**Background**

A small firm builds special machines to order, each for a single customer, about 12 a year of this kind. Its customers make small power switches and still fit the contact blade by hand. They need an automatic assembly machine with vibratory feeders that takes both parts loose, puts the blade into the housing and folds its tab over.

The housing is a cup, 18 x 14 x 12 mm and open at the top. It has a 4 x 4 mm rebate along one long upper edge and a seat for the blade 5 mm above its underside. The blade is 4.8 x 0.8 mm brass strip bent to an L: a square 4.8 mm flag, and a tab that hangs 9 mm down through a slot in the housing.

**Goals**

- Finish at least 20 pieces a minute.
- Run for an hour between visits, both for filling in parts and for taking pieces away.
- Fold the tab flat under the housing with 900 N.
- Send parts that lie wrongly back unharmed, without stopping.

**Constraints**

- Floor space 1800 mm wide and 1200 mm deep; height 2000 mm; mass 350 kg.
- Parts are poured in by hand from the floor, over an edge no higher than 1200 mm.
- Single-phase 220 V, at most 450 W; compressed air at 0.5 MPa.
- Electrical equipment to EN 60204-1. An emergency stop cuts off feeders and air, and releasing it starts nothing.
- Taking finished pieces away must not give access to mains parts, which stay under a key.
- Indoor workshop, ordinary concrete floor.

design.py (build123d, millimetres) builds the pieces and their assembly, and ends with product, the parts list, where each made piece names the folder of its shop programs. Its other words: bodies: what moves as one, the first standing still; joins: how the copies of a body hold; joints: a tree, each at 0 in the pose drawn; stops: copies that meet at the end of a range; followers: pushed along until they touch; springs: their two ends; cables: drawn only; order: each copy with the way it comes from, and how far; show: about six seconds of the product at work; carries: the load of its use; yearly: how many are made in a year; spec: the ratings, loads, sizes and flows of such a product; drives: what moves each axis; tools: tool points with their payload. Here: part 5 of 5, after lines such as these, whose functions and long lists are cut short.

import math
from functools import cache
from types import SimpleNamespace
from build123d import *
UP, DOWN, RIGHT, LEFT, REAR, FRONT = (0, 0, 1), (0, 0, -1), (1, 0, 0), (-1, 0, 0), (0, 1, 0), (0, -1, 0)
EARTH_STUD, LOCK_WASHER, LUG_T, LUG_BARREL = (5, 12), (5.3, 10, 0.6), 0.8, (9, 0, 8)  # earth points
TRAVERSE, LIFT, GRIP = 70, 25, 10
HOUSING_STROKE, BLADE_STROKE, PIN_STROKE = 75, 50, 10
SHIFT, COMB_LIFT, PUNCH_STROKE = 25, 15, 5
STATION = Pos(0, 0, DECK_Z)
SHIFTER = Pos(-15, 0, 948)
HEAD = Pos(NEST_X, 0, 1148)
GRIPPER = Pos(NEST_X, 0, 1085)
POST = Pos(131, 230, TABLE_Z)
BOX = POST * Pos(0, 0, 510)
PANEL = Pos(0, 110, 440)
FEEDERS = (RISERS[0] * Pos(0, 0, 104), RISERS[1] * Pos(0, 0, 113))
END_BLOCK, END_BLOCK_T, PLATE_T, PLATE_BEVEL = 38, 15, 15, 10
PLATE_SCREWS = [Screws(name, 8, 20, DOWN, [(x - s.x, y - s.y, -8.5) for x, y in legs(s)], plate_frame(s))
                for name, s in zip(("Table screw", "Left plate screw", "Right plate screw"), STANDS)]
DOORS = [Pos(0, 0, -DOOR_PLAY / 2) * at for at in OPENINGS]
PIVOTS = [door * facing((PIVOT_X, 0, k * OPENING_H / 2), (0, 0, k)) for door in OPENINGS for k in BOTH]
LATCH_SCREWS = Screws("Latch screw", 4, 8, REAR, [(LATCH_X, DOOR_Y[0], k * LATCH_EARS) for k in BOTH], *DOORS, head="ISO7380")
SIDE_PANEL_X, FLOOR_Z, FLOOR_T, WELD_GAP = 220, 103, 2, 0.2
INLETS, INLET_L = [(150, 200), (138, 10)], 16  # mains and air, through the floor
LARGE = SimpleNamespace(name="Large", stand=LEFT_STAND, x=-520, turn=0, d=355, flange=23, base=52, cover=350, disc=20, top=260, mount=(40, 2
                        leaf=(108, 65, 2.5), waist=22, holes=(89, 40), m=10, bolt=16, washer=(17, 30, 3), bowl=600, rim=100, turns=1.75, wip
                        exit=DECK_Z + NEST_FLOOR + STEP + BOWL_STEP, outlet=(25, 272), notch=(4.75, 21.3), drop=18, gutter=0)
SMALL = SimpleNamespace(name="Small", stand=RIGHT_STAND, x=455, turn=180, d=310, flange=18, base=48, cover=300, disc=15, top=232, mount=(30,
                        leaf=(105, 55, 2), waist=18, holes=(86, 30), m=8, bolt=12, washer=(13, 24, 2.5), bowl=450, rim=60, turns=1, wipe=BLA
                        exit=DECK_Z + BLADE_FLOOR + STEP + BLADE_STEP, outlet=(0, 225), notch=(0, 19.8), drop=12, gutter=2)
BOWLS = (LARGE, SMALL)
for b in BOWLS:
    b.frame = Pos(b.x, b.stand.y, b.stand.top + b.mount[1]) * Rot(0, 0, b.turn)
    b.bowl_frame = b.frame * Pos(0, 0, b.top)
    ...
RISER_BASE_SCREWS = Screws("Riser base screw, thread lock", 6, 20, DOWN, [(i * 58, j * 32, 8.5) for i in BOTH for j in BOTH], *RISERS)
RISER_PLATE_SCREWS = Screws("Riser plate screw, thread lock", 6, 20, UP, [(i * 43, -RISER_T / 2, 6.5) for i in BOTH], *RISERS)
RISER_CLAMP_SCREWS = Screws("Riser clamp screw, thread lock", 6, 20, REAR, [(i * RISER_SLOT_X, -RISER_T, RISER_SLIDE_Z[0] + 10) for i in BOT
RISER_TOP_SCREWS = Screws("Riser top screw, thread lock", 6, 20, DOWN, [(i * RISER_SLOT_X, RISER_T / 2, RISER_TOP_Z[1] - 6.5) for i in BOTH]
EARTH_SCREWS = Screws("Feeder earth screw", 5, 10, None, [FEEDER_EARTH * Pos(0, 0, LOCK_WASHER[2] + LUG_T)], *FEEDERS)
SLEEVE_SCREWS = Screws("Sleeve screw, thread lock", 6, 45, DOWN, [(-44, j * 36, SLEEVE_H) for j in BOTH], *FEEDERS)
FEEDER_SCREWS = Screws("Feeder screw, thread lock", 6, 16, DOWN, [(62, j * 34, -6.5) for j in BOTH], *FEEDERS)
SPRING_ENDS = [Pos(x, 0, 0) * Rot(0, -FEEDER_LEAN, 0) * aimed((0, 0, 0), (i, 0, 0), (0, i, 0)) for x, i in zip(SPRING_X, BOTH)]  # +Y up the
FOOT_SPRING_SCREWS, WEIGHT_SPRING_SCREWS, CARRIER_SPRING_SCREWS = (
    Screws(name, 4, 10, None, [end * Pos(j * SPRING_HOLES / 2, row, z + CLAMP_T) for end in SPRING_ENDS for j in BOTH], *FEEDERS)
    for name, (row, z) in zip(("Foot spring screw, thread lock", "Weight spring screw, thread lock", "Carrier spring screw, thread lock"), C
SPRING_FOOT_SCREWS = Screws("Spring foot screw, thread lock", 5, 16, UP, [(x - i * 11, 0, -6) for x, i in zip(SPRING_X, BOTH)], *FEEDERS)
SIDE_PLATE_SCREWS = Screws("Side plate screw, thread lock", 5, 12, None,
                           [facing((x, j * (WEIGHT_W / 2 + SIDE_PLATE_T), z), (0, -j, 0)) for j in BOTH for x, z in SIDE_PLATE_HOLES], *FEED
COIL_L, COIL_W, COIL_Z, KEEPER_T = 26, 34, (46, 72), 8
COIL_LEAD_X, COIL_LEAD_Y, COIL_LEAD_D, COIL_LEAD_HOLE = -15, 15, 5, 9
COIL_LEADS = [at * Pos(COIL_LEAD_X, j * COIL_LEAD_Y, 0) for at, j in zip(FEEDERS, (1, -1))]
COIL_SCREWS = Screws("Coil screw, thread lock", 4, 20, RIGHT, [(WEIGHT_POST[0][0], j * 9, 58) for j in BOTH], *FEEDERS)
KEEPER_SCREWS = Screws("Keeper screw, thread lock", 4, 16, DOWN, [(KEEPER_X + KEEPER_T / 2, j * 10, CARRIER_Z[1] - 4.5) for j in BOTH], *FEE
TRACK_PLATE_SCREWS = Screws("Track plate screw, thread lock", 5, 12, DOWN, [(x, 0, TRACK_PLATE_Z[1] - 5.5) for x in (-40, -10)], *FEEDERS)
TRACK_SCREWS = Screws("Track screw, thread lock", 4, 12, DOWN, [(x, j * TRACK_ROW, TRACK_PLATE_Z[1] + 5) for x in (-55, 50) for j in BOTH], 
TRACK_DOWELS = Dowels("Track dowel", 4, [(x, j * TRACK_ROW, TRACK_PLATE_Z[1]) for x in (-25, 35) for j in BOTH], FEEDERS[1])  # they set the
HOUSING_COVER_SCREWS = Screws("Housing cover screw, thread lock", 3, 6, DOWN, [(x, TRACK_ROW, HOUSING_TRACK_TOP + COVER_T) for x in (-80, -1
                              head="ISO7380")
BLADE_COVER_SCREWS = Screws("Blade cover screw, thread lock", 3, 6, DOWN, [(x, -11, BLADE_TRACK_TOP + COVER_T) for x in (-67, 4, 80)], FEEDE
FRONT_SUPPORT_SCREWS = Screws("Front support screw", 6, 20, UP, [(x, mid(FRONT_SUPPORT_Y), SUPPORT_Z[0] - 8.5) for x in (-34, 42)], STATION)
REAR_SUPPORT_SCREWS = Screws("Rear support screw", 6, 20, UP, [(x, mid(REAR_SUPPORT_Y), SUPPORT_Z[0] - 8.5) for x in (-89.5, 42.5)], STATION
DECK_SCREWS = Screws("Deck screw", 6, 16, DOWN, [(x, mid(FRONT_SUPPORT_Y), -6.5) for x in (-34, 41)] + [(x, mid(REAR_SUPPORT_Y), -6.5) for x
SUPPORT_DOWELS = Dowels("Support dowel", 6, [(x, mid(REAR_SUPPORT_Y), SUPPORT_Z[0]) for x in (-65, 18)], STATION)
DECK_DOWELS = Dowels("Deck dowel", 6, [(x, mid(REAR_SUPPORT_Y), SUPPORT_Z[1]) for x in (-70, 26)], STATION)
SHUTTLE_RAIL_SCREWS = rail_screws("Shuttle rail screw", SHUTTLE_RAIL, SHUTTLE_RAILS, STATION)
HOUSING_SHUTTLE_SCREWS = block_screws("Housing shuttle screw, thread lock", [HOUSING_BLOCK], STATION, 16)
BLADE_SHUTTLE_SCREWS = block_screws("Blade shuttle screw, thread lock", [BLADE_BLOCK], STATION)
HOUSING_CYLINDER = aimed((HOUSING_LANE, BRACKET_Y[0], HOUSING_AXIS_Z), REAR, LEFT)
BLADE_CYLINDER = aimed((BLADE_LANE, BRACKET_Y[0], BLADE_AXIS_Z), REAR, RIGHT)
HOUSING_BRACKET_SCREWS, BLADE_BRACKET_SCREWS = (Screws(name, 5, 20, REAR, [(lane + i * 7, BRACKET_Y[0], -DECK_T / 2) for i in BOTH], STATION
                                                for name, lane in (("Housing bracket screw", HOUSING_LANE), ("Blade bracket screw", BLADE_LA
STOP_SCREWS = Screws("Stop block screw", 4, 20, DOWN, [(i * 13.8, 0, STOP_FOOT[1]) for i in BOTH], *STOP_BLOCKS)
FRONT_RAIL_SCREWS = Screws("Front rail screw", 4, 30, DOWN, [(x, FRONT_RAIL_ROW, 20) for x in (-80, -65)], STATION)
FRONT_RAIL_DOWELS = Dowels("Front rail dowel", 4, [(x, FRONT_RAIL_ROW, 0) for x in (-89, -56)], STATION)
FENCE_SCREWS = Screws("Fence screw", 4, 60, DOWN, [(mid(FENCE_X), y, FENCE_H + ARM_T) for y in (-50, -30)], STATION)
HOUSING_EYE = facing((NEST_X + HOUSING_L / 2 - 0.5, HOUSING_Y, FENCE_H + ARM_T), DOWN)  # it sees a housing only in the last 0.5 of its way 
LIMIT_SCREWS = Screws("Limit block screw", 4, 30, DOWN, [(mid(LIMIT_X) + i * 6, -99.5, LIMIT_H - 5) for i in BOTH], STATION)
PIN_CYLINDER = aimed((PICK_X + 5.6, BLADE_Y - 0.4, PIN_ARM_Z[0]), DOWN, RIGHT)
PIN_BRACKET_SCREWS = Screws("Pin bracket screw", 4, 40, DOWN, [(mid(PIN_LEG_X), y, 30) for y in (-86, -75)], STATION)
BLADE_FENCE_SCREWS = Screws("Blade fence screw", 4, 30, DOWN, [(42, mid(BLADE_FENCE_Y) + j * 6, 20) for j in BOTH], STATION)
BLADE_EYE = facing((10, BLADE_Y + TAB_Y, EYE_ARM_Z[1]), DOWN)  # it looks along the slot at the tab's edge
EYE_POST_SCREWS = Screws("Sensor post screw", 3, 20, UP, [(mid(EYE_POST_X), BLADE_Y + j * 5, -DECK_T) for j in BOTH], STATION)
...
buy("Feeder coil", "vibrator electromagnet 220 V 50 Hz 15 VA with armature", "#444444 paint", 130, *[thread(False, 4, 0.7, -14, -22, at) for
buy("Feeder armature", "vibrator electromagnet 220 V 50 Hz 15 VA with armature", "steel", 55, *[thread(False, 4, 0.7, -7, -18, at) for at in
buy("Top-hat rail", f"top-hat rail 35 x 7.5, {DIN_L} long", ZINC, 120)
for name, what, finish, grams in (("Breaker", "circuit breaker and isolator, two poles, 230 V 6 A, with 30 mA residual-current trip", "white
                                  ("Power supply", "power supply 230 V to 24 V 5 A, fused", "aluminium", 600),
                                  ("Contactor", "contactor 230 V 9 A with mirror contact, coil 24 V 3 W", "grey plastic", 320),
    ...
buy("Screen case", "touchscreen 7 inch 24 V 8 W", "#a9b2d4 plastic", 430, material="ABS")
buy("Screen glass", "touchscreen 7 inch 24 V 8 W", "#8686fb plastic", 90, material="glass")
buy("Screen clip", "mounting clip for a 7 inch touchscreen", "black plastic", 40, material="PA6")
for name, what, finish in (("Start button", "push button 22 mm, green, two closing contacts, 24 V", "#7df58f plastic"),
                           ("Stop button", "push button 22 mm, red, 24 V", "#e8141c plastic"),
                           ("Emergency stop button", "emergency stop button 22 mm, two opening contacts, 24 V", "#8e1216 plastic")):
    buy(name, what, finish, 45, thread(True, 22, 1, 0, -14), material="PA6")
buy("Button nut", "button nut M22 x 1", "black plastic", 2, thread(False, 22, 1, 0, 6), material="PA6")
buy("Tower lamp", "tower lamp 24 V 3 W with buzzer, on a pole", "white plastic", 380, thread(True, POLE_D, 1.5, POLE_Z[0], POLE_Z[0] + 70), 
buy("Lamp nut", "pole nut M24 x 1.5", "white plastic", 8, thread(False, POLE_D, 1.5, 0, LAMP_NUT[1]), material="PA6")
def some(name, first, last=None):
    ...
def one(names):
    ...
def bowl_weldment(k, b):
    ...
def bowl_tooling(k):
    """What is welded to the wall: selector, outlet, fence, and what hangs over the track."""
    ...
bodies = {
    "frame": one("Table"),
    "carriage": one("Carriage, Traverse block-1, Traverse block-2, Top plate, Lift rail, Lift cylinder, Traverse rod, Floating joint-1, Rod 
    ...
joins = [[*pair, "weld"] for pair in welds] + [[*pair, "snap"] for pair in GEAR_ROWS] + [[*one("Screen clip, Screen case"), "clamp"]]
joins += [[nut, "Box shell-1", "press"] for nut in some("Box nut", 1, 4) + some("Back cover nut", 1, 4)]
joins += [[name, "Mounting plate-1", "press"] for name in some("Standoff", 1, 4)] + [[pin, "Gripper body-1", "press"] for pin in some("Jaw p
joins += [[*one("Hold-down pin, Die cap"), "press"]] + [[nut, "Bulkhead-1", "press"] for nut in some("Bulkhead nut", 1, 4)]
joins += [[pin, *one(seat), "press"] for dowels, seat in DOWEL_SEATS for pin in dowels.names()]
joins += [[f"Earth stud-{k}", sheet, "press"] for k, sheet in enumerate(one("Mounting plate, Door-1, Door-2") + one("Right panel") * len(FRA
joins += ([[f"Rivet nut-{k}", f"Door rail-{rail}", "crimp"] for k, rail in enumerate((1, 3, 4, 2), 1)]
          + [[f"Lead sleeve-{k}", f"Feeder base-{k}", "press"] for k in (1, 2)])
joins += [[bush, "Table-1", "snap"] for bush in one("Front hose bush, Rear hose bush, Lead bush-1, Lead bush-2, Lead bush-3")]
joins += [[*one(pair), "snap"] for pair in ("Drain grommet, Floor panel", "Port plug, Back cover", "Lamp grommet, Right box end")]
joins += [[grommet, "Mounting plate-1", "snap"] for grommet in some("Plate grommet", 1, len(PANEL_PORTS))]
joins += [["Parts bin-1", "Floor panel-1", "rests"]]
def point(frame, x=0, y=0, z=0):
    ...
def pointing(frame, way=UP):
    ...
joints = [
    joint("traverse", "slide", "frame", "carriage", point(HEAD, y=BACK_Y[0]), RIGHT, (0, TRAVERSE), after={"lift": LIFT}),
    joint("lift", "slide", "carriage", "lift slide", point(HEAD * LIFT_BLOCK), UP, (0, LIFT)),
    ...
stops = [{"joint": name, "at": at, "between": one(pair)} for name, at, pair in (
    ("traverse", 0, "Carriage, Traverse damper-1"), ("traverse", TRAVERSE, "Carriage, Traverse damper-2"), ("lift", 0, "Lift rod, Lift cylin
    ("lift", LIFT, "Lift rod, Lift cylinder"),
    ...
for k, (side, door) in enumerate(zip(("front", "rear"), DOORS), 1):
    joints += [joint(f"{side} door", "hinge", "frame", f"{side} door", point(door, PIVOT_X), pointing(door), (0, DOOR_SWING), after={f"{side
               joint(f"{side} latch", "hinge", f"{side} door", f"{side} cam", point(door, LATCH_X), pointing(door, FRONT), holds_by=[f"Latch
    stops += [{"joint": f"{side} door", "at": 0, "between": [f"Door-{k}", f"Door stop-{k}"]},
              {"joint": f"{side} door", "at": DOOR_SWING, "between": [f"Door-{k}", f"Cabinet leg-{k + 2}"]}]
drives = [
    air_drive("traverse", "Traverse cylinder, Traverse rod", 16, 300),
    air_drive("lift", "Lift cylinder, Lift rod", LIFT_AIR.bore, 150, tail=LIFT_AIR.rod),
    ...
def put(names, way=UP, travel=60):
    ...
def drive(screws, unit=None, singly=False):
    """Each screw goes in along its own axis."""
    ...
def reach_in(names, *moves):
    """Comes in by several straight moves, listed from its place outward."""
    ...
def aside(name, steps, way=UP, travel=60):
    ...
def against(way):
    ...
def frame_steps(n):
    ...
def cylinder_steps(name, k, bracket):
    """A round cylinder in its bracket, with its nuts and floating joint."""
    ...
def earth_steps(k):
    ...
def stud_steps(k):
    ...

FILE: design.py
def bowl_steps(k, b):
    n = b.name
    steps = put(f"{n} drive base") + put(some(f"{n} mount", 1, 3), DOWN) + earth_steps(7 + 2 * k) + put(b.earth_screws.names()[:1], DOWN, 15) + put(f"Gland-{k + 2}")
    lock, lower, upper = (some("Gap nut", 12 * k + first, 12 * k + first + 3) for first in (-11, -7, -3))
    steps += put(some(f"{n} magnet stud", 1, 4)) + put(lock, UP, 110) + put(lower, UP, 80)
    top = put(f"{n} top disc") + put(some(f"{n} spring post", 4, 6), DOWN) + [step for unit in (3, 4, 5) for step in drive(b.post_screws, unit)]
    packs = [[], []]
    for p in range(6):
        way = pointing(b.frame * b.posts[p] * b.seat)
        if p < 3:
            packs[0] += put(f"{n} spring post-{p + 1}") + drive(b.post_screws, p) + put(f"{n} leaf-{p + 1}", way, 15) + put(f"{n} leaf spacer-{p + 1}", way, 15)
            packs[0] += put(f"{n} leaf spacer-{p + 4}", way, 15) + put(f"{n} leaf-{p + 4}", way, 15)
        packs[p // 3] += put(f"{n} leaf clamp-{p + 1}", way, 12) + drive(b.leaf_bolts, p)
    steps += packs[0] + put(f"Bowl magnet-{k}", UP, 130) + put(upper, UP, 15)
    steps += aside(f"{n} top".lower(), top + put(f"Bowl armature-{k}", DOWN) + drive(b.armature_screws), UP, 100) + packs[1]
    for half in (0, 1):
        steps += put(f"{n} drive cover-{half + 1}", pointing(b.cover_screws.frames[half], REAR), 200) + drive(b.cover_screws, half)
    bowl = [step for name in bowl_weldment(k, b) + bowl_tooling(k) + ["Wiper-3"] * (b is SMALL) for step in put([name], UP, 110)]
    return aside(f"{n} drive".lower(), steps) + drive(b.mount_screws) + aside(f"{n} bowl".lower(), bowl) + put(f"{n} bowl washer") + drive(b.centre_bolt)


def feeder_steps(u):
    k, at = u + 1, FEEDERS[u]
    riser = put(f"Riser base-{k}") + put(f"Riser plate-{k}") + drive(RISER_PLATE_SCREWS, u)
    slide = put(f"Riser slide-{k}") + put(f"Riser top-{k}") + drive(RISER_TOP_SCREWS, u) + earth_steps(6 + k) + drive(EARTH_SCREWS, u)
    steps = put(f"Counterweight-{k}") + put(f"Feeder coil-{k}", pointing(at, RIGHT), 10) + drive(COIL_SCREWS, u)
    ends = [pointing(at * end) for end in SPRING_ENDS]
    clamp = lambda row, e: put(f"Spring clamp-{6 * u + 2 * row + e + 1}", ends[e], 10)
    for e in (0, 1):
        steps += put(f"Isolating leaf-{2 * u + e + 1}", ends[e], 10) + put(f"Drive leaf-{2 * u + e + 1}", ends[e], 10) + clamp(1, e)
    steps += drive(WEIGHT_SPRING_SCREWS, u) + aside(f"carrier {k}", put(f"Carrier-{k}") + put(f"Feeder armature-{k}", DOWN) + drive(KEEPER_SCREWS, u), FRONT)
    steps += clamp(2, 0) + clamp(2, 1) + drive(CARRIER_SPRING_SCREWS, u)
    steps += (put(f"Rear spring foot-{k}, Front spring foot-{k}", FRONT) + clamp(0, 0) + clamp(0, 1) + drive(FOOT_SPRING_SCREWS, u) + put(f"Feeder base-{k}", DOWN)
              + drive(SPRING_FOOT_SCREWS, u) + put(f"Lead sleeve-{k}", DOWN, 15))
    steps += put(f"Side plate-{2 * u + 1}", pointing(at, FRONT)) + put(f"Side plate-{2 * u + 2}", pointing(at, REAR)) + drive(SIDE_PLATE_SCREWS, u)
    return (aside(f"riser {k}", riser) + drive(RISER_BASE_SCREWS, u) + aside(f"riser top {k}", slide) + drive(RISER_CLAMP_SCREWS, u)
            + aside(f"linear feeder {k}", steps) + put(some("Sleeve", 2 * u + 1, 2 * u + 2), UP, 10) + drive(SLEEVE_SCREWS, u) + drive(FEEDER_SCREWS, u))


track_steps = (put(some("Track plate", 1, 2)) + drive(TRACK_PLATE_SCREWS) + drive(TRACK_DOWELS) + put("Housing track, Blade ledge, Blade guide") + drive(TRACK_SCREWS)
               + put("Housing cover, Blade cover") + drive(HOUSING_COVER_SCREWS) + drive(BLADE_COVER_SCREWS))

panel_steps = (put("Mounting plate") + put(some("Standoff", 1, 4), REAR, 15) + put(some("Plate grommet", 1, 2), REAR, 10) + put(some("Top-hat rail", 1, 3), REAR)
               + drive(DIN_SCREWS) + stud_steps(1))
panel_steps += [step for name in one("Safety relay, Contactor, Power supply, Breaker, Fibre amplifier-1, Fibre amplifier-2, PLC, Terminal strip")
                for step in put([name], REAR, 20)]
panel_steps += put("Valve manifold, Air unit, Valve board", FRONT) + put(some("Feeder controller", 1, 4), REAR) + drive(GEAR_SCREWS) + drive(BOARD_SCREWS)

shifter_steps = (put("Rear support") + drive(DECK_DOWELS) + put("Shift rail", FRONT) + drive(SHIFT_RAIL_SCREWS) + put("Shift block", RIGHT)
                 + put("Shift carriage", FRONT) + drive(SHIFT_PLATE_SCREWS)
                 + aside("shift drive", cylinder_steps("Shift", 4, "Shift bracket"), RIGHT) + drive(SHIFT_BRACKET_SCREWS)
                 + put("Comb rail", FRONT) + drive(COMB_RAIL_SCREWS) + put("Comb block", UP) + put("Comb slide", FRONT) + drive(COMB_SLIDE_SCREWS)
                 + aside("comb drive", put("Comb foot") + put("Comb cylinder, Comb rod", DOWN) + drive(COMB_CYLINDER_SCREWS) + put("Floating joint-6"), DOWN)
                 + drive(LIFT_FOOT_SCREWS)
                 + put("Comb", FRONT) + drive(COMB_SCREWS))

deck_steps = (put("Deck") + drive(FRONT_RAIL_DOWELS) + drive(DIE_DOWELS) + put(some("Shuttle rail", 1, 2)) + drive(SHUTTLE_RAIL_SCREWS)
              + put(some("Shuttle block", 1, 2), FRONT, 130) + put("Housing shuttle, Blade shuttle") + drive(HOUSING_SHUTTLE_SCREWS) + drive(BLADE_SHUTTLE_SCREWS))
deck_steps += aside("sensor post", put("Sensor post") + put("Blade sensor")) + drive(EYE_POST_SCREWS)
table_steps = (put("Table") + put("Front hose bush, Lead bush-1, Lead bush-2, Lead bush-3") + drive(SUPPORT_DOWELS) + aside("shifter", shifter_steps) + drive(REAR_SUPPORT_SCREWS)
               + put("Front support") + drive(FRONT_SUPPORT_SCREWS))
station_steps = aside("deck", deck_steps) + drive(DECK_SCREWS)
for k, (name, screws) in enumerate((("Housing", HOUSING_BRACKET_SCREWS), ("Blade", BLADE_BRACKET_SCREWS)), 1):
    station_steps += aside(f"{name} drive".lower(), cylinder_steps(name, k + 1, f"{name} bracket"), FRONT, 130) + drive(screws)
    station_steps += (aside(f"{name} stop".lower(), put(f"{name} stop block") + put(f"Shuttle damper-{k}", FRONT) + put(f"Shuttle damper nut-{k}", REAR))
                      + drive(STOP_SCREWS, k - 1))
station_steps += (put("Front rail, Die base, Limit block, Blade fence") + drive(FRONT_RAIL_SCREWS) + drive(LIMIT_SCREWS) + drive(BLADE_FENCE_SCREWS) + put("Punch")
                  + aside("die cap", put("Die cap") + put("Hold-down spring") + put("Hold-down") + put("Hold-down pin", RIGHT)) + drive(DIE_SCREWS))
die_steps = (put("Die bracket") + put("Die shelf") + put("Die rib", REAR) + put("Die plate") + drive(DIE_PLATE_SCREWS) + put("Punch cylinder, Punch rod", REAR)
             + drive(PUNCH_CYLINDER_SCREWS) + put("Punch joint", FRONT))
station_steps += aside("die drive", die_steps, REAR) + drive(DIE_BRACKET_SCREWS)
sensor_steps = put("Housing fence") + aside("sensor arm", put("Sensor arm") + put("Housing sensor")) + drive(FENCE_SCREWS)
sensor_steps += aside("stop pin", put("Pin bracket") + put("Pin cylinder, Stop pin") + put("Pin cylinder nut")) + drive(PIN_BRACKET_SCREWS)

gripper_steps = (put("Gripper body") + put(some("Jaw pin", 1, 2), FRONT) + aside("jaws", put("Jaw-1") + put("Jaw spring", RIGHT) + put("Jaw-2", RIGHT), FRONT)
                 + put("Gripper cover", FRONT) + drive(GRIPPER_COVER_SCREWS))
head_steps = (put("Back plate") + put(some("Traverse rail", 1, 2), FRONT) + drive(TRAVERSE_RAIL_SCREWS) + put(some("Traverse block", 1, 2), LEFT, 80)
              + put("Carriage", FRONT) + drive(CARRIAGE_SCREWS)
              + aside("traverse drive", cylinder_steps("Traverse", 1, "Right end plate") + put("Traverse damper-2", LEFT, 70) + put("Traverse damper nut-2", RIGHT),
                      RIGHT, 150) + drive(RIGHT_END_SCREWS)
              + aside("left end", put("Left end plate") + put("Traverse damper-1", RIGHT, 70) + put("Traverse damper nut-1", LEFT), LEFT) + drive(LEFT_END_SCREWS)
              + put("Cap strip") + drive(CAP_SCREWS)
              + put("Lift rail", FRONT) + drive(LIFT_RAIL_SCREWS) + put("Lift block", DOWN) + put("Lift slide", FRONT) + drive(SLIDE_SCREWS)
              + aside("lift drive", put("Top plate") + put("Lift cylinder, Lift rod") + drive(LIFT_CYLINDER_SCREWS) + put("Floating joint-5", DOWN)) + drive(TOP_SCREWS)
              + aside("grip drive", put("Grip cylinder, Grip rod") + put("Grip cone", DOWN), FRONT) + drive(GRIP_CYLINDER_SCREWS) + put("Gripper cap", DOWN)
              + aside("gripper", gripper_steps, DOWN) + drive(GRIPPER_SCREWS))
gantry_steps = put("Gantry base") + put(some("Upright", 1, 2)) + drive(UPRIGHT_SCREWS) + put("Mount plate", UP, 90) + drive(MOUNT_SCREWS)

chute_steps = put("Chute side-1") + put("Chute hood, Chute lip", REAR) + put("Chute side-2", REAR) + put("Chute foot", REAR)
box_steps = (put("Box shell") + put(some("Box nut", 1, 4), UP, 10) + put(some("Back cover nut", 1, 4), FRONT, 10) + put("Left box end", LEFT)
             + put("Right box end", RIGHT) + put("Lamp bracket", RIGHT))
box_steps += (put("Screen case, Screen glass", FRONT) + put("Screen clip", REAR, 40) + put("Start button, Stop button, Emergency stop button", FRONT)
              + put(some("Button nut", 1, 3), REAR, 45))
box_steps += put("Lamp grommet", RIGHT, 10) + aside("lamp", put("Tower lamp") + put("Lamp nut-2", DOWN)) + put("Lamp nut-1", DOWN, 45)

order = frame_steps(0)
order += put("Mains inlet, Air inlet", DOWN, 20) + put(some("Gland nut", 1, 2) + one("Drain grommet"), UP, 800)
for k, at in enumerate(GLANDS, 1):
    order += reach_in(f"Gland-{k}", (pointing(at), 80), (UP, 300)) + put(f"Gland nut-{k + 2}", against(pointing(at)), 20)
for k, door in enumerate(DOORS, 1):
    outward, inward = pointing(door, FRONT), pointing(door, REAR)
    order += aside(f"door {k}", put(f"Door-{k}") + stud_steps(k + 1), outward) + put(some("Pivot washer", 2 * k - 1, 2 * k), outward, 40)
    order += [step for p in (2 * k - 1, 2 * k) for step in reach_in([f"Door pivot, thread lock-{p}"], (pointing(PIVOTS[p - 1]), 15), (inward, 80), (UP, 800))]
    order += reach_in(f"Latch-{k}, Latch cam-{k}", (inward, 60), (RIGHT, 60), (UP, 500)) + drive(LATCH_SCREWS, k - 1)
order += [{"group": "mounting plate", "steps": panel_steps}] + reach_in(["@mounting plate"], (FRONT, 120), (UP, 720)) + drive(PANEL_SCREWS)
order += [{"group": "duct", "steps": put("Duct") + put(some("Duct bracket", 1, 2), RIGHT)}] + reach_in(["@duct"], (FRONT, 150), (UP, 480))
order += reach_in(DUCT_SCREWS.names(), (FRONT, 150), (UP, 480))
order += reach_in("Parts bin", (UP, 8), (FRONT, 80), (UP, 720)) + aside("table", table_steps) + drive(PLATE_SCREWS[0])
order += feeder_steps(0) + feeder_steps(1) + station_steps + track_steps + sensor_steps
order += (aside("chute", chute_steps, UP, 280) + drive(CHUTE_SCREWS) + aside("gantry", gantry_steps, REAR, 100) + put(GANTRY_DOWELS.names(), UP, 30)
          + drive(GANTRY_SCREWS) + put("Rear hose bush") + aside("head", head_steps, UP, 170) + drive(BACK_SCREWS))
order += (aside("post", put("Post") + put("Post flange-1", DOWN) + put("Post flange-2")) + drive(POST_SCREWS, singly=True) + aside("operator box", box_steps)
          + drive(BOX_SCREWS, singly=True))
order += aside("back cover", put("Back cover") + put("Port plug", REAR, 10), REAR) + drive(BACK_COVER_SCREWS)
for k, (b, way, plate) in enumerate(zip(BOWLS, (LEFT, RIGHT), ("Left plate", "Right plate")), 1):
    top = aside(plate.lower(), put(plate) + earth_steps(8 + 2 * k) + put(b.earth_screws.names()[1:], DOWN, 15))
    order += aside(f"{b.name} feeder".lower(), frame_steps(k) + top + drive(PLATE_SCREWS[k]) + bowl_steps(k, b), way, 100)

# ================================================================ Cables and hoses
# 220 V 6 A: mains inlet > breaker > power supply, and > contactor > the four feeder controllers in a chain > two bowl magnets (160 VA) and two feeder coils (15 VA).
# Earth: inlet > terminal strip > mounting plate, both linear feeders, and the frame > both doors.
# Magnets and coils are earthed by the third core of their leads, and each bowl drive earths its stand across the rubber mounts.
# 24 V 5 A: power supply > terminal strip > safety relay, fibre amplifiers, and PLC > touchscreen and tower lamp.
# 24 V 1.7 A, safe: safety relay > contactor coil, dump valve and valve board > the fourteen coils of nine valves.
# The emergency stop drops the relay: feeders and valves go dead and the air is vented. Traverse, lift, both shuttles and shift have double-solenoid valves,
# which stay as they are, so the stop starts no stroke of theirs; punch, comb, stop pin and gripper fall back, out of the work.
# Releasing the stop starts nothing: the relay closes only when Start is pressed and let go, through its second contact and the contactor's mirror contact.
# The soft-start valve then refills slowly; when the pressure switch closes, a second press on Start sends the lift up first and the other axes home.
# The plug at the mains inlet is the disconnecting device (EN 60204-1, 5.3.2).
# PLC outputs: fourteen to the valve board, four to the controllers' run inputs, three to lamp and buzzer.
# PLC inputs: start, stop, the safety relay's signalling contact, pressure switch, two fibre sensors, and fifteen reed switches, those of one cylinder in one lead.
# Each lead has the cores that it needs: pressure switch and fibre amplifiers reach the PLC by way of the terminal strip.
# Air, 0.5 MPa: inlet > air unit > manifold > sixteen 4 mm hoses; the spare ports of the two single-acting cylinders' valves are plugged.
# The filter drains through a hose in the cabinet's floor.
MAINS, SIGNAL, EARTH, HOSE, FIBRE = "black rubber", "grey plastic", "#7fbf2a plastic", "#3a7fd6 plastic", "black plastic"
BEND = 5.2  # diameters
HOSE_D, REED_D, FIBRE_D = 4, 3, 2.2
FRONT_HOLE, REAR_HOLE = (hole[:2] for hole in HOSE_HOLES)
UPPER_PORT, LOWER_PORT = ((x, PANEL.position.Z + z) for x, z in PANEL_PORTS)
cables = []


def lay(d, finish, *runs):
    """A cable along the corners of each (body, corners); between two bodies it hangs in a free loop."""
    through = []
    for body, corners in runs if isinstance(runs[0], tuple) else [("frame", runs[0])]:
        corners = [Vector(corner) for corner in corners]
        ways = [(b - a).normalized() for a, b in zip(corners, corners[1:])]
        points = [(corners[0], ways[0])]
        for k, corner in enumerate(corners[1:-1], 1):
            room = min((corners[j] - corner).length * (0.98 if j in (0, len(corners) - 1) else 0.49) for j in (k - 1, k + 1))
            back = min(room, BEND * d * math.tan(math.radians(ways[k - 1].get_angle(ways[k])) / 2))
            points += [(corner - ways[k - 1] * back, ways[k - 1]), (corner + ways[k] * back, ways[k])] * (back > 0.1)
        through += [[body, [round(v, 2) for v in at], [round(v, 4) for v in way]] for at, way in points + [(corners[-1], ways[-1])]]
    cables.append({"d": d, "finish": finish, "through": through})


def leave(place, length):
    return [point(place), point(place, z=length)]


def from_lug(k, length):
    return leave(EARTH_LUGS[k - 1] * Pos(LUG_BARREL), length)


def in_bundle(centre, k, pitch=6):
    """The place of one of up to eighteen cables in a round hole."""
    ring, count = (1, 6) if k < 6 else (2, 12)
    return centre[0] + ring * pitch * math.cos(2 * math.pi * k / count), centre[1] + ring * pitch * math.sin(2 * math.pi * k / count)


def down_through(hole, k, top, bottom=745):
    return [(*in_bundle(hole, k), z) for z in (top, bottom)]


def rearward(port, k, front, rear):
    x, z = in_bundle(port, k, 5 if port is UPPER_PORT else 6.5)
    return [(x, front, z), (x, rear, z)]


def terminal(name, shift, side, length, y=35):
    """Out of a device on a top-hat rail, upward (1) or downward (-1)."""
    half = GEAR[name][3] / 2
    return [point(gear_at(name, shift), y=y, z=side * z) for z in (half, half + length)]


def controller(k, x, y, side, length):
    return [point(PANEL * CONTROLLERS[k], -x, side * v, y) for v in (CONTROLLER_H / 2, CONTROLLER_H / 2 + length)]


def board_plug(name, length):
    return leave(PANEL * BOARD_AT * Pos(*BOARD_PLUGS[name], STANDOFF_L - PANEL_T + BOARD[2]), length)


def to_valve(valve, port):
    mouth, bend = leave(PANEL * MANIFOLD_AT * valve_port(valve, port), 50 - 24 * port)
    return [(*bend[:2], 695), bend, mouth]


def round_duct(mouth):
    """Behind the duct and under its upper bracket, to a place above the mouth of a grommet."""
    return [(x, mouth[1], 692) for x in (-85, mouth[0])]


def to_input(k):
    """From under the table through the upper grommet to an input of the PLC."""
    front, rear = rearward(UPPER_PORT, 6 + k, 50 + 4 * k, 135 + 3.5 * k)
    end = terminal("PLC", -85 + 6 * k, 1, rear[2] - gear_at("PLC").position.Z - GEAR["PLC"][3] / 2, rear[1] - PANEL.position.Y)
    return [*round_duct(front), front, rear, *end[::-1]]


# Mains and earth
MAINS_IN, AIR_IN = (point(at, z=-INLET_L) for at in INLET_PLACES)
lay(7, MAINS, [MAINS_IN, (*MAINS_IN[:2], 535), *terminal("Breaker", 8, -1, 36)[::-1]])
lay(3, EARTH, [(MAINS_IN[0] - 5, *MAINS_IN[1:]), (MAINS_IN[0] - 5, MAINS_IN[1], 331), *terminal("Terminal strip", 100, -1, 30, 20)[::-1]])
lay(3, EARTH, [*terminal("Terminal strip", -110, -1, 31, 29), *from_lug(1, 20)[::-1]])
lay(3, EARTH, [*terminal("Terminal strip", 115, -1, 17, 20), from_lug(6, 0)[0]])
for k, side in ((2, "front"), (3, "rear")):
    lay(3, EARTH, (f"{side} door", from_lug(k, 12)), ("frame", from_lug(k + 2, 20)[::-1]))
for k, b in zip((9, 11), BOWLS):
    lay(2.5, EARTH, [*from_lug(k, b.mount[1] + PLATE_T + 16), *from_lug(k + 1, 16)[::-1]])
lay(5, MAINS, [*terminal("Breaker", 8, 1, 54), *terminal("Power supply", 0, 1, 32.5)[::-1]])
lay(5, MAINS, [*terminal("Breaker", -8, 1, 70, 20), *terminal("Contactor", 10, 1, 72.5, 20)[::-1]])
lay(5, MAINS, [*terminal("Contactor", 0, -1, 28, 55), *[(-130, 205, z) for z in (593.5, 320)], *controller(0, -20, 50, 1, 30)[::-1]])
for k in range(3):
    lay(5, MAINS, [*controller(k, 5, 15, -1, 32), *controller(k + 1, -5, 15, -1, 32)[::-1]])
    lay(4, SIGNAL, [*controller(k, 10, 40, -1, 26), *controller(k + 1, -10, 40, -1, 26)[::-1]])
for k, b in enumerate(BOWLS):
    magnet, level = point(b.frame, z=b.magnet_z), lead_level(b)
    if b is LARGE:
        inside = [(-165, b.stand.y, z) for z in (level, 325)] + controller(0, 0, 55, 1, 35)[::-1]
    else:
        entry = lead_entry(b)
        inside = [(290, entry, level), *[(158.5, entry, z) for z in (level, 365)], *controller(3, 20, 60, 1, 35)[::-1]]
    lay(6, MAINS, [magnet, (*magnet[:2], level), *inside])
for k, (at, (x, y, _)) in enumerate(zip(COIL_LEADS, LEAD_HOLES)):
    coil = point(at, z=COIL_Z[0] + 4)
    lay(COIL_LEAD_D, MAINS, [coil, (*coil[:2], 852), *[(x, -30, 852)] * (k == 0), (x, y, 852), (x, y, 325),  # the first passes between chute and rear support
                             *controller(k + 1, 15, 58 + 8 * k, 1, 25)[::-1]])
    lug = from_lug(7 + k, 12.4)
    hole = [(*lug[1][:2], 745)] if k else [(*lug[1][:2], 850), (-60, -112, 850), *down_through(FRONT_HOLE, 15, 850)]
    port = rearward(LOWER_PORT, 1 + k, 34, 130 + 5 * k)
    lay(2.5, EARTH, [*lug, *hole, *round_duct(port[0]), *port, *terminal("Terminal strip", -115 + 5 * k, 1, 21.6, 20 + 5 * k)[::-1]])

# 24 V and signals in the cabinet
lay(5, SIGNAL, [*terminal("Power supply", 0, -1, 28, 65), (65, 215, 545), (65, 215, 340), *terminal("Terminal strip", 65, -1, 21, 20)[::-1]])
for name, shift in (("PLC", -20), ("Safety relay", 8), ("Fibre amplifier", -10), ("Fibre amplifier", 10)):
    end = terminal(name, shift, -1, 0, 20)[0]
    lay(4, SIGNAL, [terminal("Terminal strip", end[0], 1, 0, 20)[0], end])
lay(3, SIGNAL, [*terminal("Safety relay", 0, 1, 25, 45), *terminal("Contactor", -10, 1, 36.5, 45)[::-1]])
lay(3, SIGNAL, [*terminal("Safety relay", 0, -1, 25, 45), *terminal("PLC", -20, 1, 50, 45)[::-1]])
for k, end in enumerate((board_plug("supply", 40), leave(PANEL * AIR_UNIT_AT * Pos(-40, 31, 44), 30))):
    port = rearward(UPPER_PORT, 1 + k, 58 - 24 * k, 180)
    lay(4, SIGNAL, [*terminal("Safety relay", -5 + 8 * k, -1, 30.7, 70), *port[::-1], *([(port[0][0], port[0][1], 511)] if k else []), *end[::-1]])
end = board_plug("inputs", 58)
port = rearward(LOWER_PORT, 5, end[1][1], 158)
lay(7, SIGNAL, [*terminal("PLC", -85, -1, terminal("PLC", 0, -1, 0)[0][2] - port[0][2], 48), *port[::-1], (*end[1][:2], port[0][2]), *end[::-1]])
lay(4, SIGNAL, [terminal("PLC", -75, -1, 0, 48)[0], controller(1, 10, 48, 1, 0)[0]])
valves = board_plug("valves", 32)
lay(7, SIGNAL, [*valves, (*valves[1][:2], point(PANEL * MANIFOLD_AT, y=-SOLENOID_END)[2])])

# Operator box, down the post
POST_HOLE = tuple(POST.position)[:2]
lay(5, SIGNAL, [*leave(BOX * SCREEN * Pos(20, -20, -SCREEN_DEPTH), -27), *down_through(POST_HOLE, 2, 1245, 570), *terminal("PLC", 40, 1, 35)[::-1]])
for k, hole, end in ((0, 1, terminal("PLC", 55, 1, 35)), (0, 4, terminal("Safety relay", 6, 1, 60, 25)), (1, 0, terminal("PLC", 65, 1, 35)),
                     (2, 5, terminal("Safety relay", 0, 1, 50, 65))):
    button = leave(BOX * BUTTONS[k] * Pos(0, 5 * (hole == 4), -BUTTON_DEPTH), -22 - 7 * k)
    lay(3.5, SIGNAL, [*button, (195, *button[1][1:]), *down_through(POST_HOLE, hole, min(button[1][2], 1275), end[1][2]), *end[::-1]])
lamp = [point(LAMP, z=z) for z in (POLE_Z[1] + 5, LAMP_LEAD_Z)]
lay(3.5, SIGNAL, [*lamp, (215, *lamp[1][1:]), *down_through(POST_HOLE, 3, 1265, 570), *terminal("PLC", 25, 1, 35)[::-1]])

# Air, and the leads of the reed switches, which run beside the hoses
lay(8, HOSE, [AIR_IN, *leave(PANEL * AIR_UNIT_AT * Pos(AIR_IN[0] - AIR_UNIT_AT.position.X, 0, 50), 48)[::-1]])
lay(8, HOSE, [point(PANEL * AIR_UNIT_AT, -40, 42, 18), point(PANEL * MANIFOLD_AT, AIR_UNIT_AT.position.X - 40 - MANIFOLD_AT.position.X, -20, 18)])
lay(6, HOSE, [DRAIN, (DRAIN.X, DRAIN.Y, FLOOR_Z - 2)])
reeds = iter(range(8))


def connect(valve, port, hole, slot, top, corners=(), moving=None):
    """Ports 0 and 1 are a cylinder's hoses, port 2 is the lead of its switches."""
    rest = [*corners, *down_through(hole, slot, top), *(to_input(next(reeds)) if port == 2 else to_valve(valve, port))]
    lay(*((REED_D, SIGNAL) if port == 2 else (HOSE_D, HOSE)), *([moving] if moving else []), ("frame", rest))


for k in range(3):
    for valve, cylinder, stroke, lanes in ((0, HOUSING_CYLINDER, HOUSING_STROKE, (6, 12, 9)), (1, BLADE_CYLINDER, BLADE_STROKE, (26, 20, 23))):
        port, z = leave(STATION * cylinder * round_ports(stroke)[k], 28 + 9 * (k == 2)), 962 + 6 * (k == 2)
        connect(valve, k, FRONT_HOLE, (3, 4, 2, 0, 5, 1)[3 * valve + k], 890, [*port, (*port[1][:2], z), (lanes[k], port[1][1], z), (lanes[k], -100, z)])
    port = leave(SHIFTER * COMB_CYLINDER * compact_ports(COMB_AIR)[k], (12, 12, 17)[k])
    connect(3, k, FRONT_HOLE, (6, 17, 16)[k], 812, moving=("shifter", port + [(port[1][0], port[1][1] - 20, port[1][2])] * (k == 2)))
    port = leave(SHIFTER * SHIFT_CYLINDER * round_ports(SHIFT + 5)[k], (60, 70, 64)[k])
    connect(4, k, FRONT_HOLE, (14, 12, 13)[k], port[1][2], [*port, *[(62, 5, port[1][2])] * (k == 1)])
    port = leave(STATION * PUNCH_CYLINDER * compact_ports(PUNCH_AIR)[k], (26, 34, 22)[k])
    behind = [(x, port[1][1] if k == 2 else 184 - 6 * k, port[1][2]) for x in (port[1][0], 12 + 6 * k)]
    connect(5, k, REAR_HOLE, (3, 2, 4)[k], 900,
            [*port, *([(*port[1][:2], 1095), (24, port[1][1], 1095), (24, port[1][1], 1000)] if k == 2 else [*behind, (*behind[1][:2], 1000)])])
    port = leave(HEAD * LIFT_CYLINDER * compact_ports(LIFT_AIR)[k], (10, 10, 17)[k])
    connect(6, k, REAR_HOLE, (9, 10, 11)[k], 900, [(8 + 6 * k, 112, z) for z in (1175, 1000)],
            ("carriage", port + [(port[1][0], port[1][1] + 25, port[1][2])] * (k == 2)))
    port = leave(HEAD * TRAVERSE_CYLINDER * round_ports(TRAVERSE + 5)[k], (73, 79, 94)[k])
    connect(8, k, REAR_HOLE, (0, 1, 5)[k], 900, [*port, *[(58 + 6 * k, port[1][1], z) for z in (port[1][2], 1000)]])
for k, port in ((0, GRIP_PORT), (2, GRIP_LEAD)):
    out = leave(HEAD * GRIP_CYLINDER * port, 22 + 8 * k)
    connect(7, k, REAR_HOLE, 8 - k // 2, 900, [(40 + 3 * k, 105, z) for z in (1205, 1000)], ("lift slide", [*out, (*out[1][:2], 1205)]))
pin = leave(STATION * PIN_CYLINDER * Pos(0, 0, -PIN_BODY_L), -22)
connect(2, 0, FRONT_HOLE, 11, 860, [*pin, *[(58, -104, z) for z in (pin[1][2], 910)]])
for k, (eye, top) in enumerate(((HOUSING_EYE, 11), (BLADE_EYE, 5))):
    head, port = leave(STATION * eye * Pos(0, 0, top), 20), rearward(UPPER_PORT, 3 + k, 40, 145)
    lay(FIBRE_D, FIBRE, [*head, *[(58, -118 + 6 * k, z) for z in (head[1][2], 910)], *down_through(FRONT_HOLE, 9 + k, 860), *round_duct(port[0]), *port,
                         *terminal("Fibre amplifier", -10 + 20 * k, 1, port[1][2] - terminal("Fibre amplifier", 0, 1, 0)[0][2])[::-1]])

# One cycle at about half speed. The housing shuttle waits at its track, 0.8 s while the head comes back, until its sensor sees a housing seated, which takes 0.5 s.
# With that wait a cycle takes 2.4 s at the drives' speeds: 25 pieces a minute. After 2000 pieces the PLC stops and calls for the bin to be emptied.
CYCLE = [({"lift": LIFT, "stop pin": PIN_STROKE}, 0.35), ({"traverse": TRAVERSE, "blade shuttle": BLADE_STROKE, "comb lift": COMB_LIFT}, 0.5),
         ({"lift": 0, "shift": SHIFT}, 0.45), ({"grip": GRIP, "comb lift": 0}, 0.35),
         ({"lift": LIFT, "housing shuttle": -HOUSING_STROKE, "punch": PUNCH_STROKE}, 0.55), ({"traverse": 0, "blade shuttle": 0, "punch": 0}, 0.8),
         ({"shift": 0, "stop pin": 0}, 0.8), ({"housing shuttle": 0}, 0.55), ({"lift": 0}, 0.4), ({"grip": 0}, 0.3)]

product = {
    "name": "Automatic switch blade assembly machine with vibratory feeders",
    "yearly": 12,
    "pieces": pieces,
    "bodies": bodies,
    "joins": joins,
    "joints": joints,
    "stops": stops,
    "followers": [{"joint": f"{side} jaw", "between": [f"Jaw-{k}", "Grip cone-1"], "toward": -1} for k, side in enumerate(("left", "right"), 1)]
    + [{"joint": "hold-down", "between": one("Hold-down, Punch"), "toward": -1}],
    "springs": [{"copy": "Jaw spring-1", "from": ["left jaw", point(GRIPPER, -SPRING_L / 2, 0, SPRING_Z)],
                 "to": ["right jaw", point(GRIPPER, SPRING_L / 2, 0, SPRING_Z)]},
                {"copy": "Hold-down spring-1", "from": ["frame", point(STATION * ROCKER_SPRING)], "to": ["hold-down", point(STATION * ROCKER_SPRING, z=ROCKER_SPRING_L)]}],
    "drives": drives,
    "tools": [{"on": "Jaw-2", "at": point(GRIPPER, JAW_OPEN, 0, JAW_TIP + 2), "payload_kg": 0.002}],
    "cables": cables,
    "order": order,
    "show": [{"move": move, "seconds": seconds} for move, seconds in CYCLE + CYCLE[:4]],
    "carries": [{"on": one(f"{b.name} bowl cone"), "newtons": fill} for b, fill in zip(BOWLS, (100, 60))],
    "spec": {"size": [1560, None, 1750], "grams": 300000, "volts": 220, "watts": 450,
             "work": [{"drive": "punch", "by": "fluid", "out": "punch", "travel": PUNCH_STROKE, "newtons": 900, "rated": drives[-1]["rated"]}]},
}
